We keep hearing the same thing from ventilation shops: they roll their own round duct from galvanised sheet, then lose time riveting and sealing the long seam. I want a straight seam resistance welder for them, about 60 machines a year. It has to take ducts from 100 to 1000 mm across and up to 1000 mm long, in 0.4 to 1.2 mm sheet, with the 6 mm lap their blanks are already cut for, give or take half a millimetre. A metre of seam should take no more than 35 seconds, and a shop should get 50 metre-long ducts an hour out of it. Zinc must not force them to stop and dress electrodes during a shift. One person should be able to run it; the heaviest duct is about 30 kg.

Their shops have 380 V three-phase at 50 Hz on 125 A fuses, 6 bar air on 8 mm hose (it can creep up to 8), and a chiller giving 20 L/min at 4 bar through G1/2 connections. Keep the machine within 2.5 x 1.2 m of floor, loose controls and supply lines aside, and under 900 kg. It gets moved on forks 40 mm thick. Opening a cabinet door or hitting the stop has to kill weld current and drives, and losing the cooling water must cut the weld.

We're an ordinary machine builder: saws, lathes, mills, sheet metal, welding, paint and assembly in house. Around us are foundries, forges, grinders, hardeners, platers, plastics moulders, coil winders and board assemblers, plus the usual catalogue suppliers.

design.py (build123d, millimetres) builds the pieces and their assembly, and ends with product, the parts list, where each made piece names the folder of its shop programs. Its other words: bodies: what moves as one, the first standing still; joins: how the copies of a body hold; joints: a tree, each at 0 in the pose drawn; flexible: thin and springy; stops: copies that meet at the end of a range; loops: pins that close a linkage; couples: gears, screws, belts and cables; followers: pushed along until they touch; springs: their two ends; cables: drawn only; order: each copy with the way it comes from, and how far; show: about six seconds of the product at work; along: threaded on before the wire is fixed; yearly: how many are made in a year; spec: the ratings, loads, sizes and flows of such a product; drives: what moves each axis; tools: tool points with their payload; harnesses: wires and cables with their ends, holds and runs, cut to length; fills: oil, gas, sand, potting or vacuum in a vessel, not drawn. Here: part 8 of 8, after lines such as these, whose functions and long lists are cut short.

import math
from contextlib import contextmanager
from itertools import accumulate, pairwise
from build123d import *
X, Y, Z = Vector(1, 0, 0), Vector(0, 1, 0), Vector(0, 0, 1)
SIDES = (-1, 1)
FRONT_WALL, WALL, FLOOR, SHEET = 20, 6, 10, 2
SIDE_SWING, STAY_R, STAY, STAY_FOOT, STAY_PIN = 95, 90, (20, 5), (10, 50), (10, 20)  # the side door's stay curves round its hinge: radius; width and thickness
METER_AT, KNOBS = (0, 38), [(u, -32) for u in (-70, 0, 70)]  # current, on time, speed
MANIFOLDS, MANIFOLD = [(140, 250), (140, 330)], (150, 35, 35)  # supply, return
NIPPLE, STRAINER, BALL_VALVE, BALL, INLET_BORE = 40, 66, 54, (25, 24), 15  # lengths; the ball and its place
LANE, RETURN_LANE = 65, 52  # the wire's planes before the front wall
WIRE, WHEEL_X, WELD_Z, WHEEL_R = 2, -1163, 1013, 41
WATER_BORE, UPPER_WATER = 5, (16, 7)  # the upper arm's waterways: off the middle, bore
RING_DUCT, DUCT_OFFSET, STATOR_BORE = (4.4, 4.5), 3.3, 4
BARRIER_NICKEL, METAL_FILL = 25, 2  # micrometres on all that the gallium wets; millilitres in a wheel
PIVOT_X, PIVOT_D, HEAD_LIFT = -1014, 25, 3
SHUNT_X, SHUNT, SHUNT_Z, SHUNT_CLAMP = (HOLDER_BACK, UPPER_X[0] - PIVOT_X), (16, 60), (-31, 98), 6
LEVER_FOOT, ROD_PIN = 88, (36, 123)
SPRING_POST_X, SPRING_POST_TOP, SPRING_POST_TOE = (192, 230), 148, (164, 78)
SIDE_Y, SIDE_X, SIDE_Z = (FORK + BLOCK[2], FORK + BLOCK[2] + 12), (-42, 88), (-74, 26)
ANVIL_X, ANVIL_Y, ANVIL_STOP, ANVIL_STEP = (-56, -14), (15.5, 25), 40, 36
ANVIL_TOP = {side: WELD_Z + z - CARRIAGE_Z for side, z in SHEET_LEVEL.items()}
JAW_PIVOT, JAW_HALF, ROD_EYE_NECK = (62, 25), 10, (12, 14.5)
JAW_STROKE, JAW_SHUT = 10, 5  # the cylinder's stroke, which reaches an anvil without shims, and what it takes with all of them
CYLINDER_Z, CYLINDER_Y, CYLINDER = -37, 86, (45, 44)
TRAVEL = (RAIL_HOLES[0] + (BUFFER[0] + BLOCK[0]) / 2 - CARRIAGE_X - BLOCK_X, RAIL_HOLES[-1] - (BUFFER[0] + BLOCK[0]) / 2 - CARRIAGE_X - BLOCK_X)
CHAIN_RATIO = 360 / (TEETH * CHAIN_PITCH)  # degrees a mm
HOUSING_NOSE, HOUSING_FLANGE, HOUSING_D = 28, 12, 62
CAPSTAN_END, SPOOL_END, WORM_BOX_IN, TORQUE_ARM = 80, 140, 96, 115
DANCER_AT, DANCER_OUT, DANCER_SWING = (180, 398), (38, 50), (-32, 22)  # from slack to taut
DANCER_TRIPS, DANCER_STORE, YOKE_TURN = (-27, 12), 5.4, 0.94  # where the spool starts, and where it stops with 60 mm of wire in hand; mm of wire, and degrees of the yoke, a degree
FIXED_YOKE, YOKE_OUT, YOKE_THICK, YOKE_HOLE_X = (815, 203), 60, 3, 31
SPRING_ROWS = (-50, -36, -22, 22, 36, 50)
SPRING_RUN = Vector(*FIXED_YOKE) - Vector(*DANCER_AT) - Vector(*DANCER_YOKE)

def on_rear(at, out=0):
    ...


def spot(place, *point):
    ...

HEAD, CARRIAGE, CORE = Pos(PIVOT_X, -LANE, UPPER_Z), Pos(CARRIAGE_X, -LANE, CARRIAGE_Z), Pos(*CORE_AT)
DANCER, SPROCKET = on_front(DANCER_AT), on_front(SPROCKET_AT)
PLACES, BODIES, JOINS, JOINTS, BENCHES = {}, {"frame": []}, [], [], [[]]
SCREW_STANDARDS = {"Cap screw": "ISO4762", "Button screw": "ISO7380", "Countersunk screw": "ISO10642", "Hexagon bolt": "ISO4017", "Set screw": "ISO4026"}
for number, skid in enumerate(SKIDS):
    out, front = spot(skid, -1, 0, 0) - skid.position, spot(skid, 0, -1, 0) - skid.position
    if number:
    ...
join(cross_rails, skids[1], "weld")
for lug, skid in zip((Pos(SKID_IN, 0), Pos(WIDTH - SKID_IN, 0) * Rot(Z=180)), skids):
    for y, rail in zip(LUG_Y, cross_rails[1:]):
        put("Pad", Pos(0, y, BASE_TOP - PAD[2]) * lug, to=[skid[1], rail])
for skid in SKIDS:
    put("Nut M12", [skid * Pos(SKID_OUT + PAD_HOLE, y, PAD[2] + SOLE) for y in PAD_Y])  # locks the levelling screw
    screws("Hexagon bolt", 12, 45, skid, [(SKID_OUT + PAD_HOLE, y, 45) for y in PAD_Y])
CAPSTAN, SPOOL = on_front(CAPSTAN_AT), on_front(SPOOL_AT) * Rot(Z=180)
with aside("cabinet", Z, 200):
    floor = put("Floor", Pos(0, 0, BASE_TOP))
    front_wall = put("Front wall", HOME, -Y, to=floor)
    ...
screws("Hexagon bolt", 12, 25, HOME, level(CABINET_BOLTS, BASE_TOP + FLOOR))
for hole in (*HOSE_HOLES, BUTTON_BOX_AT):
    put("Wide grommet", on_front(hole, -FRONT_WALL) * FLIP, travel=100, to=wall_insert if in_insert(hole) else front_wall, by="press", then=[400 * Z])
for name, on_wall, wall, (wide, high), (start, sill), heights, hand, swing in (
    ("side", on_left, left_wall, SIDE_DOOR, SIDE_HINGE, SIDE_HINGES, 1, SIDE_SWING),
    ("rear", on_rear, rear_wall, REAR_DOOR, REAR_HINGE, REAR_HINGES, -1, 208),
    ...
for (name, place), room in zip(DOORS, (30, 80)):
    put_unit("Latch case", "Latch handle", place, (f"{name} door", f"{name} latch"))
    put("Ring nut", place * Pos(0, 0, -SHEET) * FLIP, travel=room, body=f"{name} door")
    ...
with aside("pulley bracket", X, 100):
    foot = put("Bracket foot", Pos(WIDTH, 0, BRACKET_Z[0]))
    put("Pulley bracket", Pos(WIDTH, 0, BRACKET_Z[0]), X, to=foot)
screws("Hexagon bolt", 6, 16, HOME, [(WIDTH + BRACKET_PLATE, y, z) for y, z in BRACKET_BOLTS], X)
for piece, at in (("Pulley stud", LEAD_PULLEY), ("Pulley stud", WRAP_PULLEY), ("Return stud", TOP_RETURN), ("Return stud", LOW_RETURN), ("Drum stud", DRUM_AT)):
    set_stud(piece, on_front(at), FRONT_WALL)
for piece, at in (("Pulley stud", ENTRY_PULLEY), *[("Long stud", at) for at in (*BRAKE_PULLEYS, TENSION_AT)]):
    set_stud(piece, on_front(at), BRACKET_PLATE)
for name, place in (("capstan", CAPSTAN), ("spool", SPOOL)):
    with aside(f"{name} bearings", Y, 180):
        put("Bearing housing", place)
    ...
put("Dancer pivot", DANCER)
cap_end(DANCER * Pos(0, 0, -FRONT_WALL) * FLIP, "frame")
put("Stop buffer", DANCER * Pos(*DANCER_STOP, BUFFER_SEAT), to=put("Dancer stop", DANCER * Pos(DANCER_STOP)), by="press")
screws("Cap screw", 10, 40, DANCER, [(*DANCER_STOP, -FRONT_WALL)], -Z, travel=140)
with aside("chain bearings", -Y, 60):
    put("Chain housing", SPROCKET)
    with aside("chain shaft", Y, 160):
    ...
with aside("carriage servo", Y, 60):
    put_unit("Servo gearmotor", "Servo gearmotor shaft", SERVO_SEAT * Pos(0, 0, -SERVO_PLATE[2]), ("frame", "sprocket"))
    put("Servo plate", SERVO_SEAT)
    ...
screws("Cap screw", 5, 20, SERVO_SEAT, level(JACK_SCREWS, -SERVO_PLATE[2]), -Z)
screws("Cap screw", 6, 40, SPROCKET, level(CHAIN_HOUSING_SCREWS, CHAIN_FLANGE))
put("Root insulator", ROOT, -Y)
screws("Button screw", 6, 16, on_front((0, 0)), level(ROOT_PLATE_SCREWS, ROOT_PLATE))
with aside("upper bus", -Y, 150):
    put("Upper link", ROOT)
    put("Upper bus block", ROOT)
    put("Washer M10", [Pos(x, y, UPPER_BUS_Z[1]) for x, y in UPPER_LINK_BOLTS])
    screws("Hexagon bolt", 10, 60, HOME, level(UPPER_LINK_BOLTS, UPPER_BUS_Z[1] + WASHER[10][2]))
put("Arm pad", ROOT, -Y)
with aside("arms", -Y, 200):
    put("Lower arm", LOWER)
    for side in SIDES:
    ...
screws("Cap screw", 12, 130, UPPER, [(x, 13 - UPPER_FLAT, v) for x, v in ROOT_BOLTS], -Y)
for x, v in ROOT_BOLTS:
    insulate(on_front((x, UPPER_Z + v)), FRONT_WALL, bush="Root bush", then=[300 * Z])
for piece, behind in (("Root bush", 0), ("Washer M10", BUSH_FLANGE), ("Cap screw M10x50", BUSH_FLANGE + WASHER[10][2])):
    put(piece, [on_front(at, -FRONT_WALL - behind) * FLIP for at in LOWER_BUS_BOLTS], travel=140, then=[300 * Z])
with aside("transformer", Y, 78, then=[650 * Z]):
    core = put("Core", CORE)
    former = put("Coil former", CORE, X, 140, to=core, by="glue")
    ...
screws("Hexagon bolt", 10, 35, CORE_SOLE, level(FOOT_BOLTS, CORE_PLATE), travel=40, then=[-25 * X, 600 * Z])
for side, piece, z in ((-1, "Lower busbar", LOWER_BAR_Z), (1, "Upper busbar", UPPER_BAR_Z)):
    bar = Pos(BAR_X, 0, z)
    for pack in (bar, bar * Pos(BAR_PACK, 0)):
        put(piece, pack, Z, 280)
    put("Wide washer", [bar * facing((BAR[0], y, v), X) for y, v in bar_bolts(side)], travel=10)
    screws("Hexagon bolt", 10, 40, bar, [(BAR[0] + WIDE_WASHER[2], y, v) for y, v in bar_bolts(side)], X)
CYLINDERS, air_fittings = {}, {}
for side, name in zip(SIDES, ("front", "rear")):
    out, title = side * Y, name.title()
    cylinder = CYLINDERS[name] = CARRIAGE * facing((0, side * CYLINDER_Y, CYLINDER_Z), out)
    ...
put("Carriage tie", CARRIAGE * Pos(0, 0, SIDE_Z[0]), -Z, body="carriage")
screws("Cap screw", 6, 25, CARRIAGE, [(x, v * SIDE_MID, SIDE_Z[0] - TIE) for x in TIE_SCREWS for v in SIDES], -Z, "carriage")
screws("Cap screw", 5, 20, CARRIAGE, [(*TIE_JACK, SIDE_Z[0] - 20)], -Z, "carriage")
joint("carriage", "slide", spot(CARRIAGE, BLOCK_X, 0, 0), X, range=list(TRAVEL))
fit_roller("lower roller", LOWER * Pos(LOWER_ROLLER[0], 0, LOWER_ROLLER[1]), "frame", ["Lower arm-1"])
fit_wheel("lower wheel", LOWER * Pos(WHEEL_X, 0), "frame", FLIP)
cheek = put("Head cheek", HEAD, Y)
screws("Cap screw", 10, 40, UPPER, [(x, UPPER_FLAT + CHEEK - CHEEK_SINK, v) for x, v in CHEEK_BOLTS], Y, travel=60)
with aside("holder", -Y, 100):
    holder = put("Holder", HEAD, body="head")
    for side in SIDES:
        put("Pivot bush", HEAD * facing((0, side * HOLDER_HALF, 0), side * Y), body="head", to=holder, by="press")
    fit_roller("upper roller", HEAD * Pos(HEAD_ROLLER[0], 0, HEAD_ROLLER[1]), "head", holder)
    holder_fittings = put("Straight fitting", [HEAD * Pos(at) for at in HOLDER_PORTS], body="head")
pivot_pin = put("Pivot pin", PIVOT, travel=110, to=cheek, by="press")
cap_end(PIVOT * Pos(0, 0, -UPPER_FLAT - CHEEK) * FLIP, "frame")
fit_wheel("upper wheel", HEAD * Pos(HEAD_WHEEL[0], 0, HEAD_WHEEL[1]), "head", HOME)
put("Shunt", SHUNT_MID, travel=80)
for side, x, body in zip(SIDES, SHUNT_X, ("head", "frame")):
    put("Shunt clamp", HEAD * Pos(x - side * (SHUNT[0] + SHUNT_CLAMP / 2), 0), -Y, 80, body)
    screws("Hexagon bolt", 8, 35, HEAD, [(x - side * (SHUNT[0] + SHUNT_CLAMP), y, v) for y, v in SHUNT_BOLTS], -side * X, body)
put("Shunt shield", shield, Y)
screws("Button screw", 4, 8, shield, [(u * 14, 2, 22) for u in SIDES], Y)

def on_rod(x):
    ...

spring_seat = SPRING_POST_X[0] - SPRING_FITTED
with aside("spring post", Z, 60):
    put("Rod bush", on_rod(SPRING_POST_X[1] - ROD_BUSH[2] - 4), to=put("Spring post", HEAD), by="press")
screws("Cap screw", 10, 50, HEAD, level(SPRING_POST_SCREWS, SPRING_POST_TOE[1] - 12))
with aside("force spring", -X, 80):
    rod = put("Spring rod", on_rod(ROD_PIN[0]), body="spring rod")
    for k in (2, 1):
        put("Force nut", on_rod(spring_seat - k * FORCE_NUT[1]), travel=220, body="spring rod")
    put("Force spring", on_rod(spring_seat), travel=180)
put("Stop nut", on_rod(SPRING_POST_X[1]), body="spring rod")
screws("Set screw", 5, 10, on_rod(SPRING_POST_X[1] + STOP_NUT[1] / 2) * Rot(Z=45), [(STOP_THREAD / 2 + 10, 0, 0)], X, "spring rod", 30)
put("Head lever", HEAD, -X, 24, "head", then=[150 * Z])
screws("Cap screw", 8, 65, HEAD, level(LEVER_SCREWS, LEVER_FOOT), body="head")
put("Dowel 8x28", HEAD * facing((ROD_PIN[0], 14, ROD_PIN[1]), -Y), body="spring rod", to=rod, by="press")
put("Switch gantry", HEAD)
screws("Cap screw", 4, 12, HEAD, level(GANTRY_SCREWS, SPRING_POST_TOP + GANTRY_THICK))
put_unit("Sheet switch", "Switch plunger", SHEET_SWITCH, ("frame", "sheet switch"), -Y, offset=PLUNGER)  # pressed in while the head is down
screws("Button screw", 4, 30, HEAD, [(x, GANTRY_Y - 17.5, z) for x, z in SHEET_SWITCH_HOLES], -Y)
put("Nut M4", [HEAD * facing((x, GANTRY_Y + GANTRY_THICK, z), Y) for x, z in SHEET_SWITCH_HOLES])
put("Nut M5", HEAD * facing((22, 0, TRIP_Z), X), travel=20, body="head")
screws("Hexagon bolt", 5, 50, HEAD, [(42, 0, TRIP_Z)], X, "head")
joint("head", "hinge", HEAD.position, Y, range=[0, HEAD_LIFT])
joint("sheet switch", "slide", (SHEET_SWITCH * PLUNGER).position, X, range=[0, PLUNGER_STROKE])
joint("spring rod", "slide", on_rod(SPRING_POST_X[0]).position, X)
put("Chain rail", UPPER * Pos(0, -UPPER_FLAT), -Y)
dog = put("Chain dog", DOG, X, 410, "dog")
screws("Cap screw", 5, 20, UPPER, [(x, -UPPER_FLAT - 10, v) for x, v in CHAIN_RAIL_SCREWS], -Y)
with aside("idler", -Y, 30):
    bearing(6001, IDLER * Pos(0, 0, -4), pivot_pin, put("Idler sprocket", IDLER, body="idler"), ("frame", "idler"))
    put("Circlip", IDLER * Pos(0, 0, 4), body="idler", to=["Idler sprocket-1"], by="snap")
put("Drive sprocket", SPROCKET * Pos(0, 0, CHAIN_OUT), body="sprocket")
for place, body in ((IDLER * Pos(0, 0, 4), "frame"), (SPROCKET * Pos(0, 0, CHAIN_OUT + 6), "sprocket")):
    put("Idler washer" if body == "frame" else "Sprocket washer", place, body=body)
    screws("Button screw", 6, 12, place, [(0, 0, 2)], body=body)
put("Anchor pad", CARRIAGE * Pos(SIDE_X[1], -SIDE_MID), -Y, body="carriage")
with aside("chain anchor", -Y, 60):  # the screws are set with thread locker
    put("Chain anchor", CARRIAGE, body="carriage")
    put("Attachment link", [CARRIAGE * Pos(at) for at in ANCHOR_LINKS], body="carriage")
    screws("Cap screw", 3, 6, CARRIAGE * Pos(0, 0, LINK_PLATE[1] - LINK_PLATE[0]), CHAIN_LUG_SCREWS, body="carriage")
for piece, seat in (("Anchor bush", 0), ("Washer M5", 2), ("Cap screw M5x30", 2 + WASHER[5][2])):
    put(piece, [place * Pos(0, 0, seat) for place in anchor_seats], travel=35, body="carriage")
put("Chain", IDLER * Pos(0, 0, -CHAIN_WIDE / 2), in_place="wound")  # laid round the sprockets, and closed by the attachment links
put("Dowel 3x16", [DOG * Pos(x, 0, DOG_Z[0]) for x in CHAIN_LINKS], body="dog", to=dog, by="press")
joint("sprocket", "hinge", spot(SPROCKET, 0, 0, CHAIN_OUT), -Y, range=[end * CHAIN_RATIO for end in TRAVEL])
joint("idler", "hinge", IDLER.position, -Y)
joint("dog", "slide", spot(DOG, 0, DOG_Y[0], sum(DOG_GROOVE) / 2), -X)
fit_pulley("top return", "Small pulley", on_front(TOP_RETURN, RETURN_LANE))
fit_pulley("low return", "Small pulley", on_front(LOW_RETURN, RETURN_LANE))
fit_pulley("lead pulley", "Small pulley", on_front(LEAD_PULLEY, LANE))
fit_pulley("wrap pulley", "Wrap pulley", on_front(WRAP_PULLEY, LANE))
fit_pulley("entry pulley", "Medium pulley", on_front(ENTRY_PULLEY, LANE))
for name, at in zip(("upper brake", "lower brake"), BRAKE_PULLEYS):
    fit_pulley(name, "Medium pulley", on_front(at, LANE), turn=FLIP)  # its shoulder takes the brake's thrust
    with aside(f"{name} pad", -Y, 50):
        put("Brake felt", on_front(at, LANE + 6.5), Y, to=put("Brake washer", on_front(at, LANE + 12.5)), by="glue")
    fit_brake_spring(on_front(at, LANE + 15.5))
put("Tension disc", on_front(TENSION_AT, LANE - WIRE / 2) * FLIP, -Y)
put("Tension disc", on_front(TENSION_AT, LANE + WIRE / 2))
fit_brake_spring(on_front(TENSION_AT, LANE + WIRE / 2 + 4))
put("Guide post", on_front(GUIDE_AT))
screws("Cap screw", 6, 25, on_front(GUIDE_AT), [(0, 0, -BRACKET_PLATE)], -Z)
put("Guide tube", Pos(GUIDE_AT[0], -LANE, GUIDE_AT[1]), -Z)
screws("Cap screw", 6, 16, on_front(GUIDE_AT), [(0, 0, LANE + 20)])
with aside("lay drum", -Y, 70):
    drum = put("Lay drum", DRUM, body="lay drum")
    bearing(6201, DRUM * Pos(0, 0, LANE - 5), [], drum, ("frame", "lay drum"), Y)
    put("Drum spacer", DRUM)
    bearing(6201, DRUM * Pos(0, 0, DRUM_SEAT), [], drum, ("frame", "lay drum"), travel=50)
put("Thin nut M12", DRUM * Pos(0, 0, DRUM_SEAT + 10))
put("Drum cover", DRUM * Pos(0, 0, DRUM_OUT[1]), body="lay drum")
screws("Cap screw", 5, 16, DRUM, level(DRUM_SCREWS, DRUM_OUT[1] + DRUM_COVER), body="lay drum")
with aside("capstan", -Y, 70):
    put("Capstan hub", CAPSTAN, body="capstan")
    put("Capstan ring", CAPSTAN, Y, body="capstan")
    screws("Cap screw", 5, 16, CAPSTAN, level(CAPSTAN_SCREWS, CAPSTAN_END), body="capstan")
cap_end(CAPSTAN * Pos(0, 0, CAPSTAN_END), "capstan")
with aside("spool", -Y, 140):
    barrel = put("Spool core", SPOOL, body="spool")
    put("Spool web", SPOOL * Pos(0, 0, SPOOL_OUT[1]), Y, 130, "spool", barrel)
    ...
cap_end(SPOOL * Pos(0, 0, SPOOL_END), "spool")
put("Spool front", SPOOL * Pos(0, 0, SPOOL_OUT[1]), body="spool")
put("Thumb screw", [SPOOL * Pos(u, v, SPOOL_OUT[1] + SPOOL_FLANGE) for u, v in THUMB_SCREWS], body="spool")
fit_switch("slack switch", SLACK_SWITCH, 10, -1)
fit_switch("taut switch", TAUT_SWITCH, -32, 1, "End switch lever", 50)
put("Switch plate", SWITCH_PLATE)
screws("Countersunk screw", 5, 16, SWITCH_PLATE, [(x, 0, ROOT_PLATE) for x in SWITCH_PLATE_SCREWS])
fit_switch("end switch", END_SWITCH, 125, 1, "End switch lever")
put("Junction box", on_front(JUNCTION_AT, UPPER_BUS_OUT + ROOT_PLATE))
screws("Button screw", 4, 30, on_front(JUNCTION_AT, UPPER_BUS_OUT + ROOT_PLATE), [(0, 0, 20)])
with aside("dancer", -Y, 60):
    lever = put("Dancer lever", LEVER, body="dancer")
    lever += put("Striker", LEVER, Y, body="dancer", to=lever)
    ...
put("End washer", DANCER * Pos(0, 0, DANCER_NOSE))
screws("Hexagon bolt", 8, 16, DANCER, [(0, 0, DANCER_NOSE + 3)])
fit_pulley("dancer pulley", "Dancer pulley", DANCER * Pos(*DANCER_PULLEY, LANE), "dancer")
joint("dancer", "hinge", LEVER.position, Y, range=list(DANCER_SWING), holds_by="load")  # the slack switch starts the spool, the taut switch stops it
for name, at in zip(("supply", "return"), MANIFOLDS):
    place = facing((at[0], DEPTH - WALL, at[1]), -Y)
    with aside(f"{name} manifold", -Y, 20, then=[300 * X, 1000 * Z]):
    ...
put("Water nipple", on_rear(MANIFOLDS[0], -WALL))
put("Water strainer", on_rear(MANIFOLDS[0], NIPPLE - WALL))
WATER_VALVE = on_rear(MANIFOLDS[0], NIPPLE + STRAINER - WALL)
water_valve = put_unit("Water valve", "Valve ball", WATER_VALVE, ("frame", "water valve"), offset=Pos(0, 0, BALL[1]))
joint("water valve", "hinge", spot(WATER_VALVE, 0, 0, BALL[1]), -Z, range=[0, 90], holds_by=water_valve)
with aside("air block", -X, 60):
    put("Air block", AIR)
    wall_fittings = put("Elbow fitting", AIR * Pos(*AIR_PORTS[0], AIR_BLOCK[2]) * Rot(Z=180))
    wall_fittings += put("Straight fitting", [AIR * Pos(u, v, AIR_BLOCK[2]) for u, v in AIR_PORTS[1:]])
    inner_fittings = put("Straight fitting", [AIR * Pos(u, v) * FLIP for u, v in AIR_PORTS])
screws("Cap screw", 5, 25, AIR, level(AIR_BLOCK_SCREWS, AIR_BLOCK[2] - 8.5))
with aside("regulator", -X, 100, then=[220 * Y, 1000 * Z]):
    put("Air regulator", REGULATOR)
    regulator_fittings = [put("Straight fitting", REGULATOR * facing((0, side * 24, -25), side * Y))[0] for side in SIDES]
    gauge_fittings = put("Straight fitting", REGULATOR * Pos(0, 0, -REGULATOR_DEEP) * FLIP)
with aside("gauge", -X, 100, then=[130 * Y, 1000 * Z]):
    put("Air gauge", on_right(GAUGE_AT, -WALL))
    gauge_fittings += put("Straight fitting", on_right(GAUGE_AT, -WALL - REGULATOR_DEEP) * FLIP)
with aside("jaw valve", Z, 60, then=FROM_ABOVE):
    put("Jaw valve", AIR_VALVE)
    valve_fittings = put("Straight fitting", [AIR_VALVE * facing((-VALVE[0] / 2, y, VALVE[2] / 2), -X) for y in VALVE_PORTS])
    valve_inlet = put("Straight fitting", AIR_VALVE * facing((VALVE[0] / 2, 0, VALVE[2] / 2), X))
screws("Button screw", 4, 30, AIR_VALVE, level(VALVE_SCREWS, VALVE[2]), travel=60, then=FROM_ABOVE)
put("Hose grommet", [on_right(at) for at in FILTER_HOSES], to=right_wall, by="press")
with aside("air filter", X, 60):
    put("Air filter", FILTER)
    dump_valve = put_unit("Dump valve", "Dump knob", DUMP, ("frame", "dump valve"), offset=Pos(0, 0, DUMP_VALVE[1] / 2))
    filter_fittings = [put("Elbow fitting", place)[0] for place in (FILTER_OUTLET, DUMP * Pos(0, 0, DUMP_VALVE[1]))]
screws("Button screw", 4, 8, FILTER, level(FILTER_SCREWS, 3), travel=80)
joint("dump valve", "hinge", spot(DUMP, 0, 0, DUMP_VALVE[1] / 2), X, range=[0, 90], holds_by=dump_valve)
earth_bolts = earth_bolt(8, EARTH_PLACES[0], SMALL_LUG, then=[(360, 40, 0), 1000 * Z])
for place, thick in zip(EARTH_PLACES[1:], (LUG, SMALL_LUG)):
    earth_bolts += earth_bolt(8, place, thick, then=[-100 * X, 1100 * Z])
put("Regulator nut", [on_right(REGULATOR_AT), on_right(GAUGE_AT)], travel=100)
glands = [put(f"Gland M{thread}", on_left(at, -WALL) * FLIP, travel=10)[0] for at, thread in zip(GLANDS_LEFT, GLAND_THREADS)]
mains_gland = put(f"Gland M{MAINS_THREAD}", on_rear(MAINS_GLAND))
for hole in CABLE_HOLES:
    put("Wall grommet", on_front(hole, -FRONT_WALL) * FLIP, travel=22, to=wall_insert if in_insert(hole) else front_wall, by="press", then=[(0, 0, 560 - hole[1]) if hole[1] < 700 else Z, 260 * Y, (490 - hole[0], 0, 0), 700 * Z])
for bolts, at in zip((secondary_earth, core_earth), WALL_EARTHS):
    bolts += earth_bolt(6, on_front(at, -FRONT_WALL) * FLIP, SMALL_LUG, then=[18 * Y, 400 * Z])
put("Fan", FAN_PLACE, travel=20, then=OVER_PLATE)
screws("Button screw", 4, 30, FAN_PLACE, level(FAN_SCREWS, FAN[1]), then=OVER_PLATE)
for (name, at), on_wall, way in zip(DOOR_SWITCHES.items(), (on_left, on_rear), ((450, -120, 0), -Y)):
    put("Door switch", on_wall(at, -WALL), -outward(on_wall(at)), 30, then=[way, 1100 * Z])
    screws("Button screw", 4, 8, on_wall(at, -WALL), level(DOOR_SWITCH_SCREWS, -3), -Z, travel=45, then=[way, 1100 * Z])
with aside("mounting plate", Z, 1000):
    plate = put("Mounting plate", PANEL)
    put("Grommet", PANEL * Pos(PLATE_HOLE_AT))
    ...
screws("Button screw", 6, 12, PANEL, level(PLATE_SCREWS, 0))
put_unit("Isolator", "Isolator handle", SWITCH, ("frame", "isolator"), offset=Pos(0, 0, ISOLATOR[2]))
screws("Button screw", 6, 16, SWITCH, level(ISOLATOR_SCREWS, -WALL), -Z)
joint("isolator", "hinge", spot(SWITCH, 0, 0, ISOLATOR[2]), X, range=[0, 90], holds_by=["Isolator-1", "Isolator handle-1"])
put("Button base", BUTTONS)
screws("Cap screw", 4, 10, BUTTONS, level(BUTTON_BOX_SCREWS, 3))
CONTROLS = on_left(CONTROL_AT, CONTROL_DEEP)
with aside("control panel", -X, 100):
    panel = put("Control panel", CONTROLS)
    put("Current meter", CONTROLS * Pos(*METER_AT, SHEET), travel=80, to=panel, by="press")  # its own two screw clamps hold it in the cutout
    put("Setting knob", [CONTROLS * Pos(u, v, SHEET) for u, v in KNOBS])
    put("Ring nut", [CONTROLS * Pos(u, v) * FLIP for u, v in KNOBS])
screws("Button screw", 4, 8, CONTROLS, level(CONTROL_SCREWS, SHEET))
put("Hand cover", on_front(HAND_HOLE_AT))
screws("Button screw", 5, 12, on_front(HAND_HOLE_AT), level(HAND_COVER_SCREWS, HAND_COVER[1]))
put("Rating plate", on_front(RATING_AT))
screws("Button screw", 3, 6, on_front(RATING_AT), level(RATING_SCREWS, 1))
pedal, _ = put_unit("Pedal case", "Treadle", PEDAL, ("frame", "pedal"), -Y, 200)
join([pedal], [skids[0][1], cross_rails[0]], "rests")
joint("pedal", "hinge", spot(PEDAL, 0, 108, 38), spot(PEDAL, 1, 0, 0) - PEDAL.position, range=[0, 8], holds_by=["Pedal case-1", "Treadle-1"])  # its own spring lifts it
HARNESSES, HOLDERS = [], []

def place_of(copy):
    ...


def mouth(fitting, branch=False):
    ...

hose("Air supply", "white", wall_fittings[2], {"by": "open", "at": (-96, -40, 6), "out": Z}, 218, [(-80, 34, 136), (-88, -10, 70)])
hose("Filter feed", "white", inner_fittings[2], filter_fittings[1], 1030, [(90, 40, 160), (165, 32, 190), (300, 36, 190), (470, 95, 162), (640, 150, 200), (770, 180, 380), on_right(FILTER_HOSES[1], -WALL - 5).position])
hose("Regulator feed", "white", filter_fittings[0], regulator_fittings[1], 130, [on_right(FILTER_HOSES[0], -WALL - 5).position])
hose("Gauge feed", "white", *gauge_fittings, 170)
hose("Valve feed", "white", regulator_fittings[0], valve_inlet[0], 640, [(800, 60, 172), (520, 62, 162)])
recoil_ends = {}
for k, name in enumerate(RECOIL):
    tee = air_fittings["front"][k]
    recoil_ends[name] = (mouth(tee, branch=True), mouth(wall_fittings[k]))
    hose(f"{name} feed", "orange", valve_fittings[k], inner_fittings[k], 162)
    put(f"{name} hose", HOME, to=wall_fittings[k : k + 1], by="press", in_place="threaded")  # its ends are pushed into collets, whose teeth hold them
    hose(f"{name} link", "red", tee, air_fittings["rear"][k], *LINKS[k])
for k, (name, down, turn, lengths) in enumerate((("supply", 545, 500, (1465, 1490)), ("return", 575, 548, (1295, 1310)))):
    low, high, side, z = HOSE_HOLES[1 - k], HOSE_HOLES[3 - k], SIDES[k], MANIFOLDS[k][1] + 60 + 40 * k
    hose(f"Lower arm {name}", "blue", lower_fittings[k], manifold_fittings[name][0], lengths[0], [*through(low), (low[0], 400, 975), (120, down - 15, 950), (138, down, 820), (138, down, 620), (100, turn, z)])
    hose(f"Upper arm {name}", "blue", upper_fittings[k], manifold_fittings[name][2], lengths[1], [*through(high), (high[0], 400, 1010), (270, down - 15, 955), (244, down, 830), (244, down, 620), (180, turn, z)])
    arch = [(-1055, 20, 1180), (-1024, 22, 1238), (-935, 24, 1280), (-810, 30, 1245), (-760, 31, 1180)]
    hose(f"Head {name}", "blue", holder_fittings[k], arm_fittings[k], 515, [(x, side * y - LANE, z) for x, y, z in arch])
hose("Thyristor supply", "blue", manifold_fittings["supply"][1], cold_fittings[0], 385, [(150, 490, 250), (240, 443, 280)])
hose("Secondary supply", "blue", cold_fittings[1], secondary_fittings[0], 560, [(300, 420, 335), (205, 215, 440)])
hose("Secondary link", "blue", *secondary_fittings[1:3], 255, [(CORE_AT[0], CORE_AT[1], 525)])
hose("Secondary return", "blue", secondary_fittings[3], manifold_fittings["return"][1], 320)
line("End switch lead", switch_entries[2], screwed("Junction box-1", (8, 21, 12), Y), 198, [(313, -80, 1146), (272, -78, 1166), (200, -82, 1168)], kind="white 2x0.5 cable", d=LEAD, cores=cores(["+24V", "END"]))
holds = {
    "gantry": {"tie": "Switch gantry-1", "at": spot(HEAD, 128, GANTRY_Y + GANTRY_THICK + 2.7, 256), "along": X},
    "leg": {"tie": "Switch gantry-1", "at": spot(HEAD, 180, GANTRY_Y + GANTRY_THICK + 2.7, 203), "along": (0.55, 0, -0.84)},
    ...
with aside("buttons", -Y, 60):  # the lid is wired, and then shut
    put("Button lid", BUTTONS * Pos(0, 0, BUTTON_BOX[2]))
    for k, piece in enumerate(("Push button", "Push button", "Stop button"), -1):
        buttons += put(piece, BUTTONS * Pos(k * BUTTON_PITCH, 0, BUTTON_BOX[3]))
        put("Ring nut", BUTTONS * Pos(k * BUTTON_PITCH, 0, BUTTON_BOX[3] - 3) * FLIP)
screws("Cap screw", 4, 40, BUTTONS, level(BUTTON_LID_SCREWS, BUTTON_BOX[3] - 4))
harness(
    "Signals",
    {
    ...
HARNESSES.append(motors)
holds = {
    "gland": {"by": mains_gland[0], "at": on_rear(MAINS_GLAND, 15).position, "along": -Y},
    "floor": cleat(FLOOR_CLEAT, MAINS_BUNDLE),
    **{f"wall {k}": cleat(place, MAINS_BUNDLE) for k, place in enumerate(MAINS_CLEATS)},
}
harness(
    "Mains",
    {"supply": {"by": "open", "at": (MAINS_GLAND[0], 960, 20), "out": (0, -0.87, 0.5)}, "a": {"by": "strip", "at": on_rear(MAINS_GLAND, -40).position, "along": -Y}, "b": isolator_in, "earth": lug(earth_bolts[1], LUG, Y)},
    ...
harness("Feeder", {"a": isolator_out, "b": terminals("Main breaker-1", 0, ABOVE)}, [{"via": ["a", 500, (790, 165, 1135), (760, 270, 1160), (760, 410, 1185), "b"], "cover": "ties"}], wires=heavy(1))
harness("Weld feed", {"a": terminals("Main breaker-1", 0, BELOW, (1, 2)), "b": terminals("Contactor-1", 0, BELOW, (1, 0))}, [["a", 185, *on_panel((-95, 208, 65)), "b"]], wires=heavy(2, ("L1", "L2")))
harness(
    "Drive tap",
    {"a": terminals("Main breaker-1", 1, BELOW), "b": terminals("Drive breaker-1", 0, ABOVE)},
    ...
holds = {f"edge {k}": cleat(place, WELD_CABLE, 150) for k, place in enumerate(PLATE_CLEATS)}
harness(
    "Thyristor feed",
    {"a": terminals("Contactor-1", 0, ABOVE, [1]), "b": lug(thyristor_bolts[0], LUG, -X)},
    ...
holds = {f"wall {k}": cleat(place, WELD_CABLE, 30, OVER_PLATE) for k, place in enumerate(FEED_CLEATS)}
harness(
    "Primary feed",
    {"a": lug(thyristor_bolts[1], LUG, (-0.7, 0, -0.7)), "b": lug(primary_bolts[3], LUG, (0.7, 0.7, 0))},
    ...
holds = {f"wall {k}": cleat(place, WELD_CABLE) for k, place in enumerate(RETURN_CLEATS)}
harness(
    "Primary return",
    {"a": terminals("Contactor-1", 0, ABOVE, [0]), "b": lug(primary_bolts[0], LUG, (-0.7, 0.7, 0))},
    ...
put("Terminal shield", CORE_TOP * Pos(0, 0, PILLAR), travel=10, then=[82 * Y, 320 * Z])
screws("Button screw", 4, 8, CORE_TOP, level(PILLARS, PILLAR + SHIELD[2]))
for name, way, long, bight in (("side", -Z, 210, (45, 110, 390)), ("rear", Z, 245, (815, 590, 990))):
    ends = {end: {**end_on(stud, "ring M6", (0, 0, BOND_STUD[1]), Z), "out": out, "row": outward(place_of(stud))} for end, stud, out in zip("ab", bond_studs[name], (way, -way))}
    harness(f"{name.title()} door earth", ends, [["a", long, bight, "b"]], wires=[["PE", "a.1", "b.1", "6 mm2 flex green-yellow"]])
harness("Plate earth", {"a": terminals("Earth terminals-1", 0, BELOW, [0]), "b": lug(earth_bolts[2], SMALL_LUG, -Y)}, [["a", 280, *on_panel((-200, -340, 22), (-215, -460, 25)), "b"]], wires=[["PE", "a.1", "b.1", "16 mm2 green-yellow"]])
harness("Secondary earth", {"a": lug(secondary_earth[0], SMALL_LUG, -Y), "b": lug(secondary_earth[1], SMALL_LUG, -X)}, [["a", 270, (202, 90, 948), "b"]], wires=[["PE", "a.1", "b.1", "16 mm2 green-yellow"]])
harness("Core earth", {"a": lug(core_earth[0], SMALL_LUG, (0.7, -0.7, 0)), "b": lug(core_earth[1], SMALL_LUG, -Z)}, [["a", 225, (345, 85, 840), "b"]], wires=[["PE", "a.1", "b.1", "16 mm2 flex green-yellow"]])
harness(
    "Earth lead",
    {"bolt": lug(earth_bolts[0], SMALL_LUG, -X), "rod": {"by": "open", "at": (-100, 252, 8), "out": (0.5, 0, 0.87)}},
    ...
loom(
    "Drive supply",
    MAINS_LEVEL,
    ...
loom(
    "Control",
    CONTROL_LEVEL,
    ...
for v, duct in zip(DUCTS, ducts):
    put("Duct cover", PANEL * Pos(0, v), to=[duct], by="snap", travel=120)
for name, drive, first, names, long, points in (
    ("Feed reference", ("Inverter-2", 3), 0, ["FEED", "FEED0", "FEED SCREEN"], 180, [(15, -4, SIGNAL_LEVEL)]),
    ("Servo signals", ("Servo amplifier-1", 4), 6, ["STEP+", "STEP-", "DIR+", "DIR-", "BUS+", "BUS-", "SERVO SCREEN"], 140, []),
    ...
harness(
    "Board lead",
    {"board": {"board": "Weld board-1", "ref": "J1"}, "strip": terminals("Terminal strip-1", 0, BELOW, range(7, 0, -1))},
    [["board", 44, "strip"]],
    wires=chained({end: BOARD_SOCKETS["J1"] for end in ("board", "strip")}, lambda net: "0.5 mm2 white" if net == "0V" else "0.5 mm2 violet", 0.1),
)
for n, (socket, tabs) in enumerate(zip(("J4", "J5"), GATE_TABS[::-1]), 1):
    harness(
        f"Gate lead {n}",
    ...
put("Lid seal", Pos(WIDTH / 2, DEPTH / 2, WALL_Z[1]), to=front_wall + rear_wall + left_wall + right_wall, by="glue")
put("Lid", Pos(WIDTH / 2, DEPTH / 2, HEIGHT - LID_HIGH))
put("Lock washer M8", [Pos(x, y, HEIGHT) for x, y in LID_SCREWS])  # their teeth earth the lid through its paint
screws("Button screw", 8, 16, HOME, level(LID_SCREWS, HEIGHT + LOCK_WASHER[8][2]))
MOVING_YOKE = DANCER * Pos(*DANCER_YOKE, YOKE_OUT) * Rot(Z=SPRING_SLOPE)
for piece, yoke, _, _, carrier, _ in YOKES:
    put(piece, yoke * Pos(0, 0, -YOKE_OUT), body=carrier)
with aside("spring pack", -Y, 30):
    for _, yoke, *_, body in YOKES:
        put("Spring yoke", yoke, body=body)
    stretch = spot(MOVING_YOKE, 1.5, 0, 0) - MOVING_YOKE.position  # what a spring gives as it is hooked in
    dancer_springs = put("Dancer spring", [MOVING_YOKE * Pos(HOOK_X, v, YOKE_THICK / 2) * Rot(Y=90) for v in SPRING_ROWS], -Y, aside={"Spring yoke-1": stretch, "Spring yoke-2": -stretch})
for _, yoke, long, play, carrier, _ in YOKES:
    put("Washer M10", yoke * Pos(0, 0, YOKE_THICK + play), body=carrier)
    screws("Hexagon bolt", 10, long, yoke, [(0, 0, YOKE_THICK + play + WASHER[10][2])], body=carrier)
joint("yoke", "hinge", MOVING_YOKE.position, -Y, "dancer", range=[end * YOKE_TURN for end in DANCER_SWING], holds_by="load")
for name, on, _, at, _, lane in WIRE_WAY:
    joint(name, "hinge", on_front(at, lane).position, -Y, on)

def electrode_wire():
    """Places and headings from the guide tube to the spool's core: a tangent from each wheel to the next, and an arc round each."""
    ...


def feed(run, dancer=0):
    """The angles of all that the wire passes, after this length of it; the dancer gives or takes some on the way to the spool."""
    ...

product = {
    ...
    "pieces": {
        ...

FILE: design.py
        **{name: {"bought": f"BEARING {name.split()[1]}"} for name in PLACES if name.endswith((" inner", " outer"))},
        **{name: {"bought": name.replace(kind, standard)} for kind, standard in SCREW_STANDARDS.items() for name in PLACES if name.startswith(kind)},
    },
    "bodies": BODIES,
    "joins": JOINS,
    "joints": sorted(JOINTS, key=lambda j: j["on"] != "frame"),
    "stops": [
        {"joint": "side door", "at": SIDE_SWING, "between": [*stay_pin, *left_wall]},
        {"joint": "carriage", "at": TRAVEL[0], "between": ["Rail block-1", "Buffer-1"]},
        {"joint": "carriage", "at": TRAVEL[1], "between": ["Rail block-1", "Buffer-2"]},
        {"joint": "head", "at": 0, "between": ["Stop nut-1", "Spring post-1"]},
        {"joint": "head", "at": HEAD_LIFT, "between": ["Spring rod-1", "Spring post-1"]},
        *[{"joint": "dancer", "at": end, "between": ["Striker-1", "Stop buffer-1"]} for end in DANCER_SWING],
    ],
    "loops": [
        {"type": "slot", "between": ["head", "spring rod"], "at": on_rod(ROD_PIN[0]).position, "axis": Y, "along": Z},
        *[{"type": "slot", "between": [f"{name} jaw", f"{name} piston"], "at": spot(CARRIAGE, 0, side * JAW_PIVOT[0], CYLINDER_Z), "axis": X, "along": Z} for side, name in zip(SIDES, CYLINDERS)],
    ],
    "couples": [
        {"follows": "carriage", "drive": "sprocket", "ratio": 1 / CHAIN_RATIO, "between": ["Attachment link-1", "Drive sprocket-1"], "belt": "Chain-1"},
        {"follows": "dog", "drive": "sprocket", "ratio": 1 / CHAIN_RATIO, "between": ["Chain dog-1", "Drive sprocket-1"], "belt": "Chain-1"},
        {"follows": "idler", "drive": "sprocket", "between": ["Idler sprocket-1", "Drive sprocket-1"], "belt": "Chain-1"},
    ],
    "followers": [
        {"joint": "slack switch", "between": ["Limit switch lever-1", "Striker-1"], "toward": -1},
        {"joint": "taut switch", "between": ["End switch lever-1", "Striker-1"], "toward": -1},
        {"joint": "sheet switch", "between": ["Switch plunger-1", "Hexagon bolt M5x50-1"], "toward": 1},
        {"joint": "end switch", "between": ["End switch lever-2", "Chain dog-1"], "toward": -1},
    ],
    "springs": [  # the shunt's foils only bend, and the recoil hoses only stretch
        {"copy": "Shunt-1", "from": ["head", spot(HEAD, SHUNT_X[0], 0, 0)], "to": ["frame", spot(HEAD, SHUNT_X[1], 0, 0)]},
        *[{"copy": f"{name} hose-1", "from": ["frame", low["at"]], "to": ["carriage", high["at"]]} for name, (high, low) in recoil_ends.items()],
        {"copy": "Force spring-1", "from": ["spring rod", on_rod(spring_seat).position], "to": ["frame", on_rod(SPRING_POST_X[0]).position]},
        *[{"copy": copy, "from": ["yoke", spot(MOVING_YOKE, YOKE_HOLE_X, v, YOKE_THICK / 2)], "to": ["frame", spot(MOVING_YOKE, SPRING_RUN.length - YOKE_HOLE_X, v, YOKE_THICK / 2)]} for copy, v in zip(dancer_springs, SPRING_ROWS)],
    ],
    "cables": [{"d": WIRE, "finish": "copper", "through": electrode_wire()}],
    "drives": [
        {"joint": "sprocket", "by": ["Servo gearmotor-1", "Servo gearmotor shaft-1"], "rated": 14, "peak": 40, "speed": 720},
        {"joint": "capstan", "by": ["Worm gearmotor-1", "Worm gearmotor shaft-1"], "rated": 65, "peak": 100, "speed": 105},
        {"joint": "spool", "by": ["Worm gearmotor-2", "Worm gearmotor shaft-2"], "rated": 65, "peak": 100, "speed": 105},
        {"joint": "front piston", "by": ["Jaw cylinder-1", "Jaw cylinder rod-1"], "rated": 410, "peak": 550, "speed": 50},
        {"joint": "rear piston", "by": ["Jaw cylinder-2", "Jaw cylinder rod-2"], "rated": 410, "peak": 550, "speed": 50},
    ],
    "tools": [{"on": "Front anvil-1", "at": spot(CARRIAGE, SIDE_X[0] - 5, -sum(ANVIL_Y) / 2, ANVIL_TOP[-1]), "payload_kg": 30}],  # a duct of 1000 x 1000 x 1.2
    "fills": [{"in": wheel, "of": "coolant", "litres": METAL_FILL / 1000} for wheel in ("Wheel-1", "Wheel-2")],  # gallium-indium-tin: the liquid metal takes the rim's heat to the stator, and carries the current
    "harnesses": HARNESSES,
    "order": BENCHES[0],
    "show": [
        {"move": {"sprocket": TRAVEL[1] * CHAIN_RATIO}, "seconds": 1.9},
        {"move": {"pedal": 8, "front piston": JAW_SHUT, "rear piston": JAW_SHUT}, "seconds": 0.3},
        {"move": {"pedal": 0, "sprocket": (TRAVEL[1] - 45) * CHAIN_RATIO, **feed(45), "head": 1}, "seconds": 0.2, "steady": True},
        {"move": {"sprocket": 130 * CHAIN_RATIO, **feed(TRAVEL[1] - 130, DANCER_TRIPS[1])}, "seconds": 1.5, "steady": True},
        {"move": {"sprocket": TRAVEL[0] * CHAIN_RATIO, **feed(TRAVEL[1] - TRAVEL[0], DANCER_TRIPS[0])}, "seconds": 1.5, "steady": True},
        {"move": {"front piston": 0, "rear piston": 0, "head": 0, **feed(TRAVEL[1] - TRAVEL[0])}, "seconds": 0.3},
        {"move": {"sprocket": 0}, "seconds": 1},
    ],
    "spec": {
        "size": [2270, 1050, 1330],
        "grams": 750000,
        "volts": 380,
        "watts": 40000,
        "work": [
            {"drive": "sprocket", "by": "motor", "out": "carriage", "travel": 1050, "newtons": 300, "rated": 14000},
            *[{"drive": f"{name} piston", "by": "fluid", "out": f"{name} jaw", "travel": 4.6, "newtons": 20000, "rated": 410} for name in CYLINDERS],
        ],
        "loads": [
            *[{"on": wheel, "newtons": 2500, "way": side * Z, "at": (WHEEL_X, -LANE, WELD_Z + side * WIRE / 2)} for side, wheel in zip(SIDES, ("Wheel-1", "Wheel-2"))],
            {"in": "Water manifold-1", "bar": 4},
            {"in": "Air block-1", "bar": 8},
        ],
        "flows": [
            {"of": "water", "bar": 4, "bore": 12, "in": spot(WATER_VALVE, 0, 0, BALL_VALVE - 3), "out": WATER_VALVE.position, "open": {"water valve": 0}, "shut": {"water valve": 90}},
            *[
                {"of": "water", "bar": 4, "bore": bore, "in": place_of(inlet).position, "out": place_of(outlet).position}
                for (inlet, outlet), bore in ((lower_fittings, STATOR_BORE), (holder_fittings, STATOR_BORE), (secondary_fittings[:2], WATER_BORE), (secondary_fittings[2:], WATER_BORE), (cold_fittings, WATER_BORE))
            ],
        ],
        "mates": [
            ["Water valve-1", "G1/2 port", spot(WATER_VALVE, 0, 0, BALL_VALVE), Y],
            ["Water manifold-2", "G1/2 port", on_rear(MANIFOLDS[1], -WALL).position, Y],
            [wall_fittings[2], "push-in 8", mouth(wall_fittings[2])["at"], -X],
            ["Guide rail-1", "mini rail 15"],
            ["Control panel-1", "22 hole", spot(CONTROLS, *KNOBS[1], SHEET), -X],
            ["Capstan shaft-1", "keyed shaft 25", spot(CAPSTAN, 0, 0, CAPSTAN_END - 0.5), -Y],
            ["Spool hub-1", "keyed hub 25"],
            ["Bearing housing-1", "housing seat 6005", spot(CAPSTAN, 0, 0, HOUSING_NOSE), -Y],
            ["Worm gearmotor-1", "worm box 050"],
            ["Servo plate-1", "planetary 60 mount", spot(SPROCKET, 0, 0, -FRONT_WALL - 10), Y],
        ],
    },
}
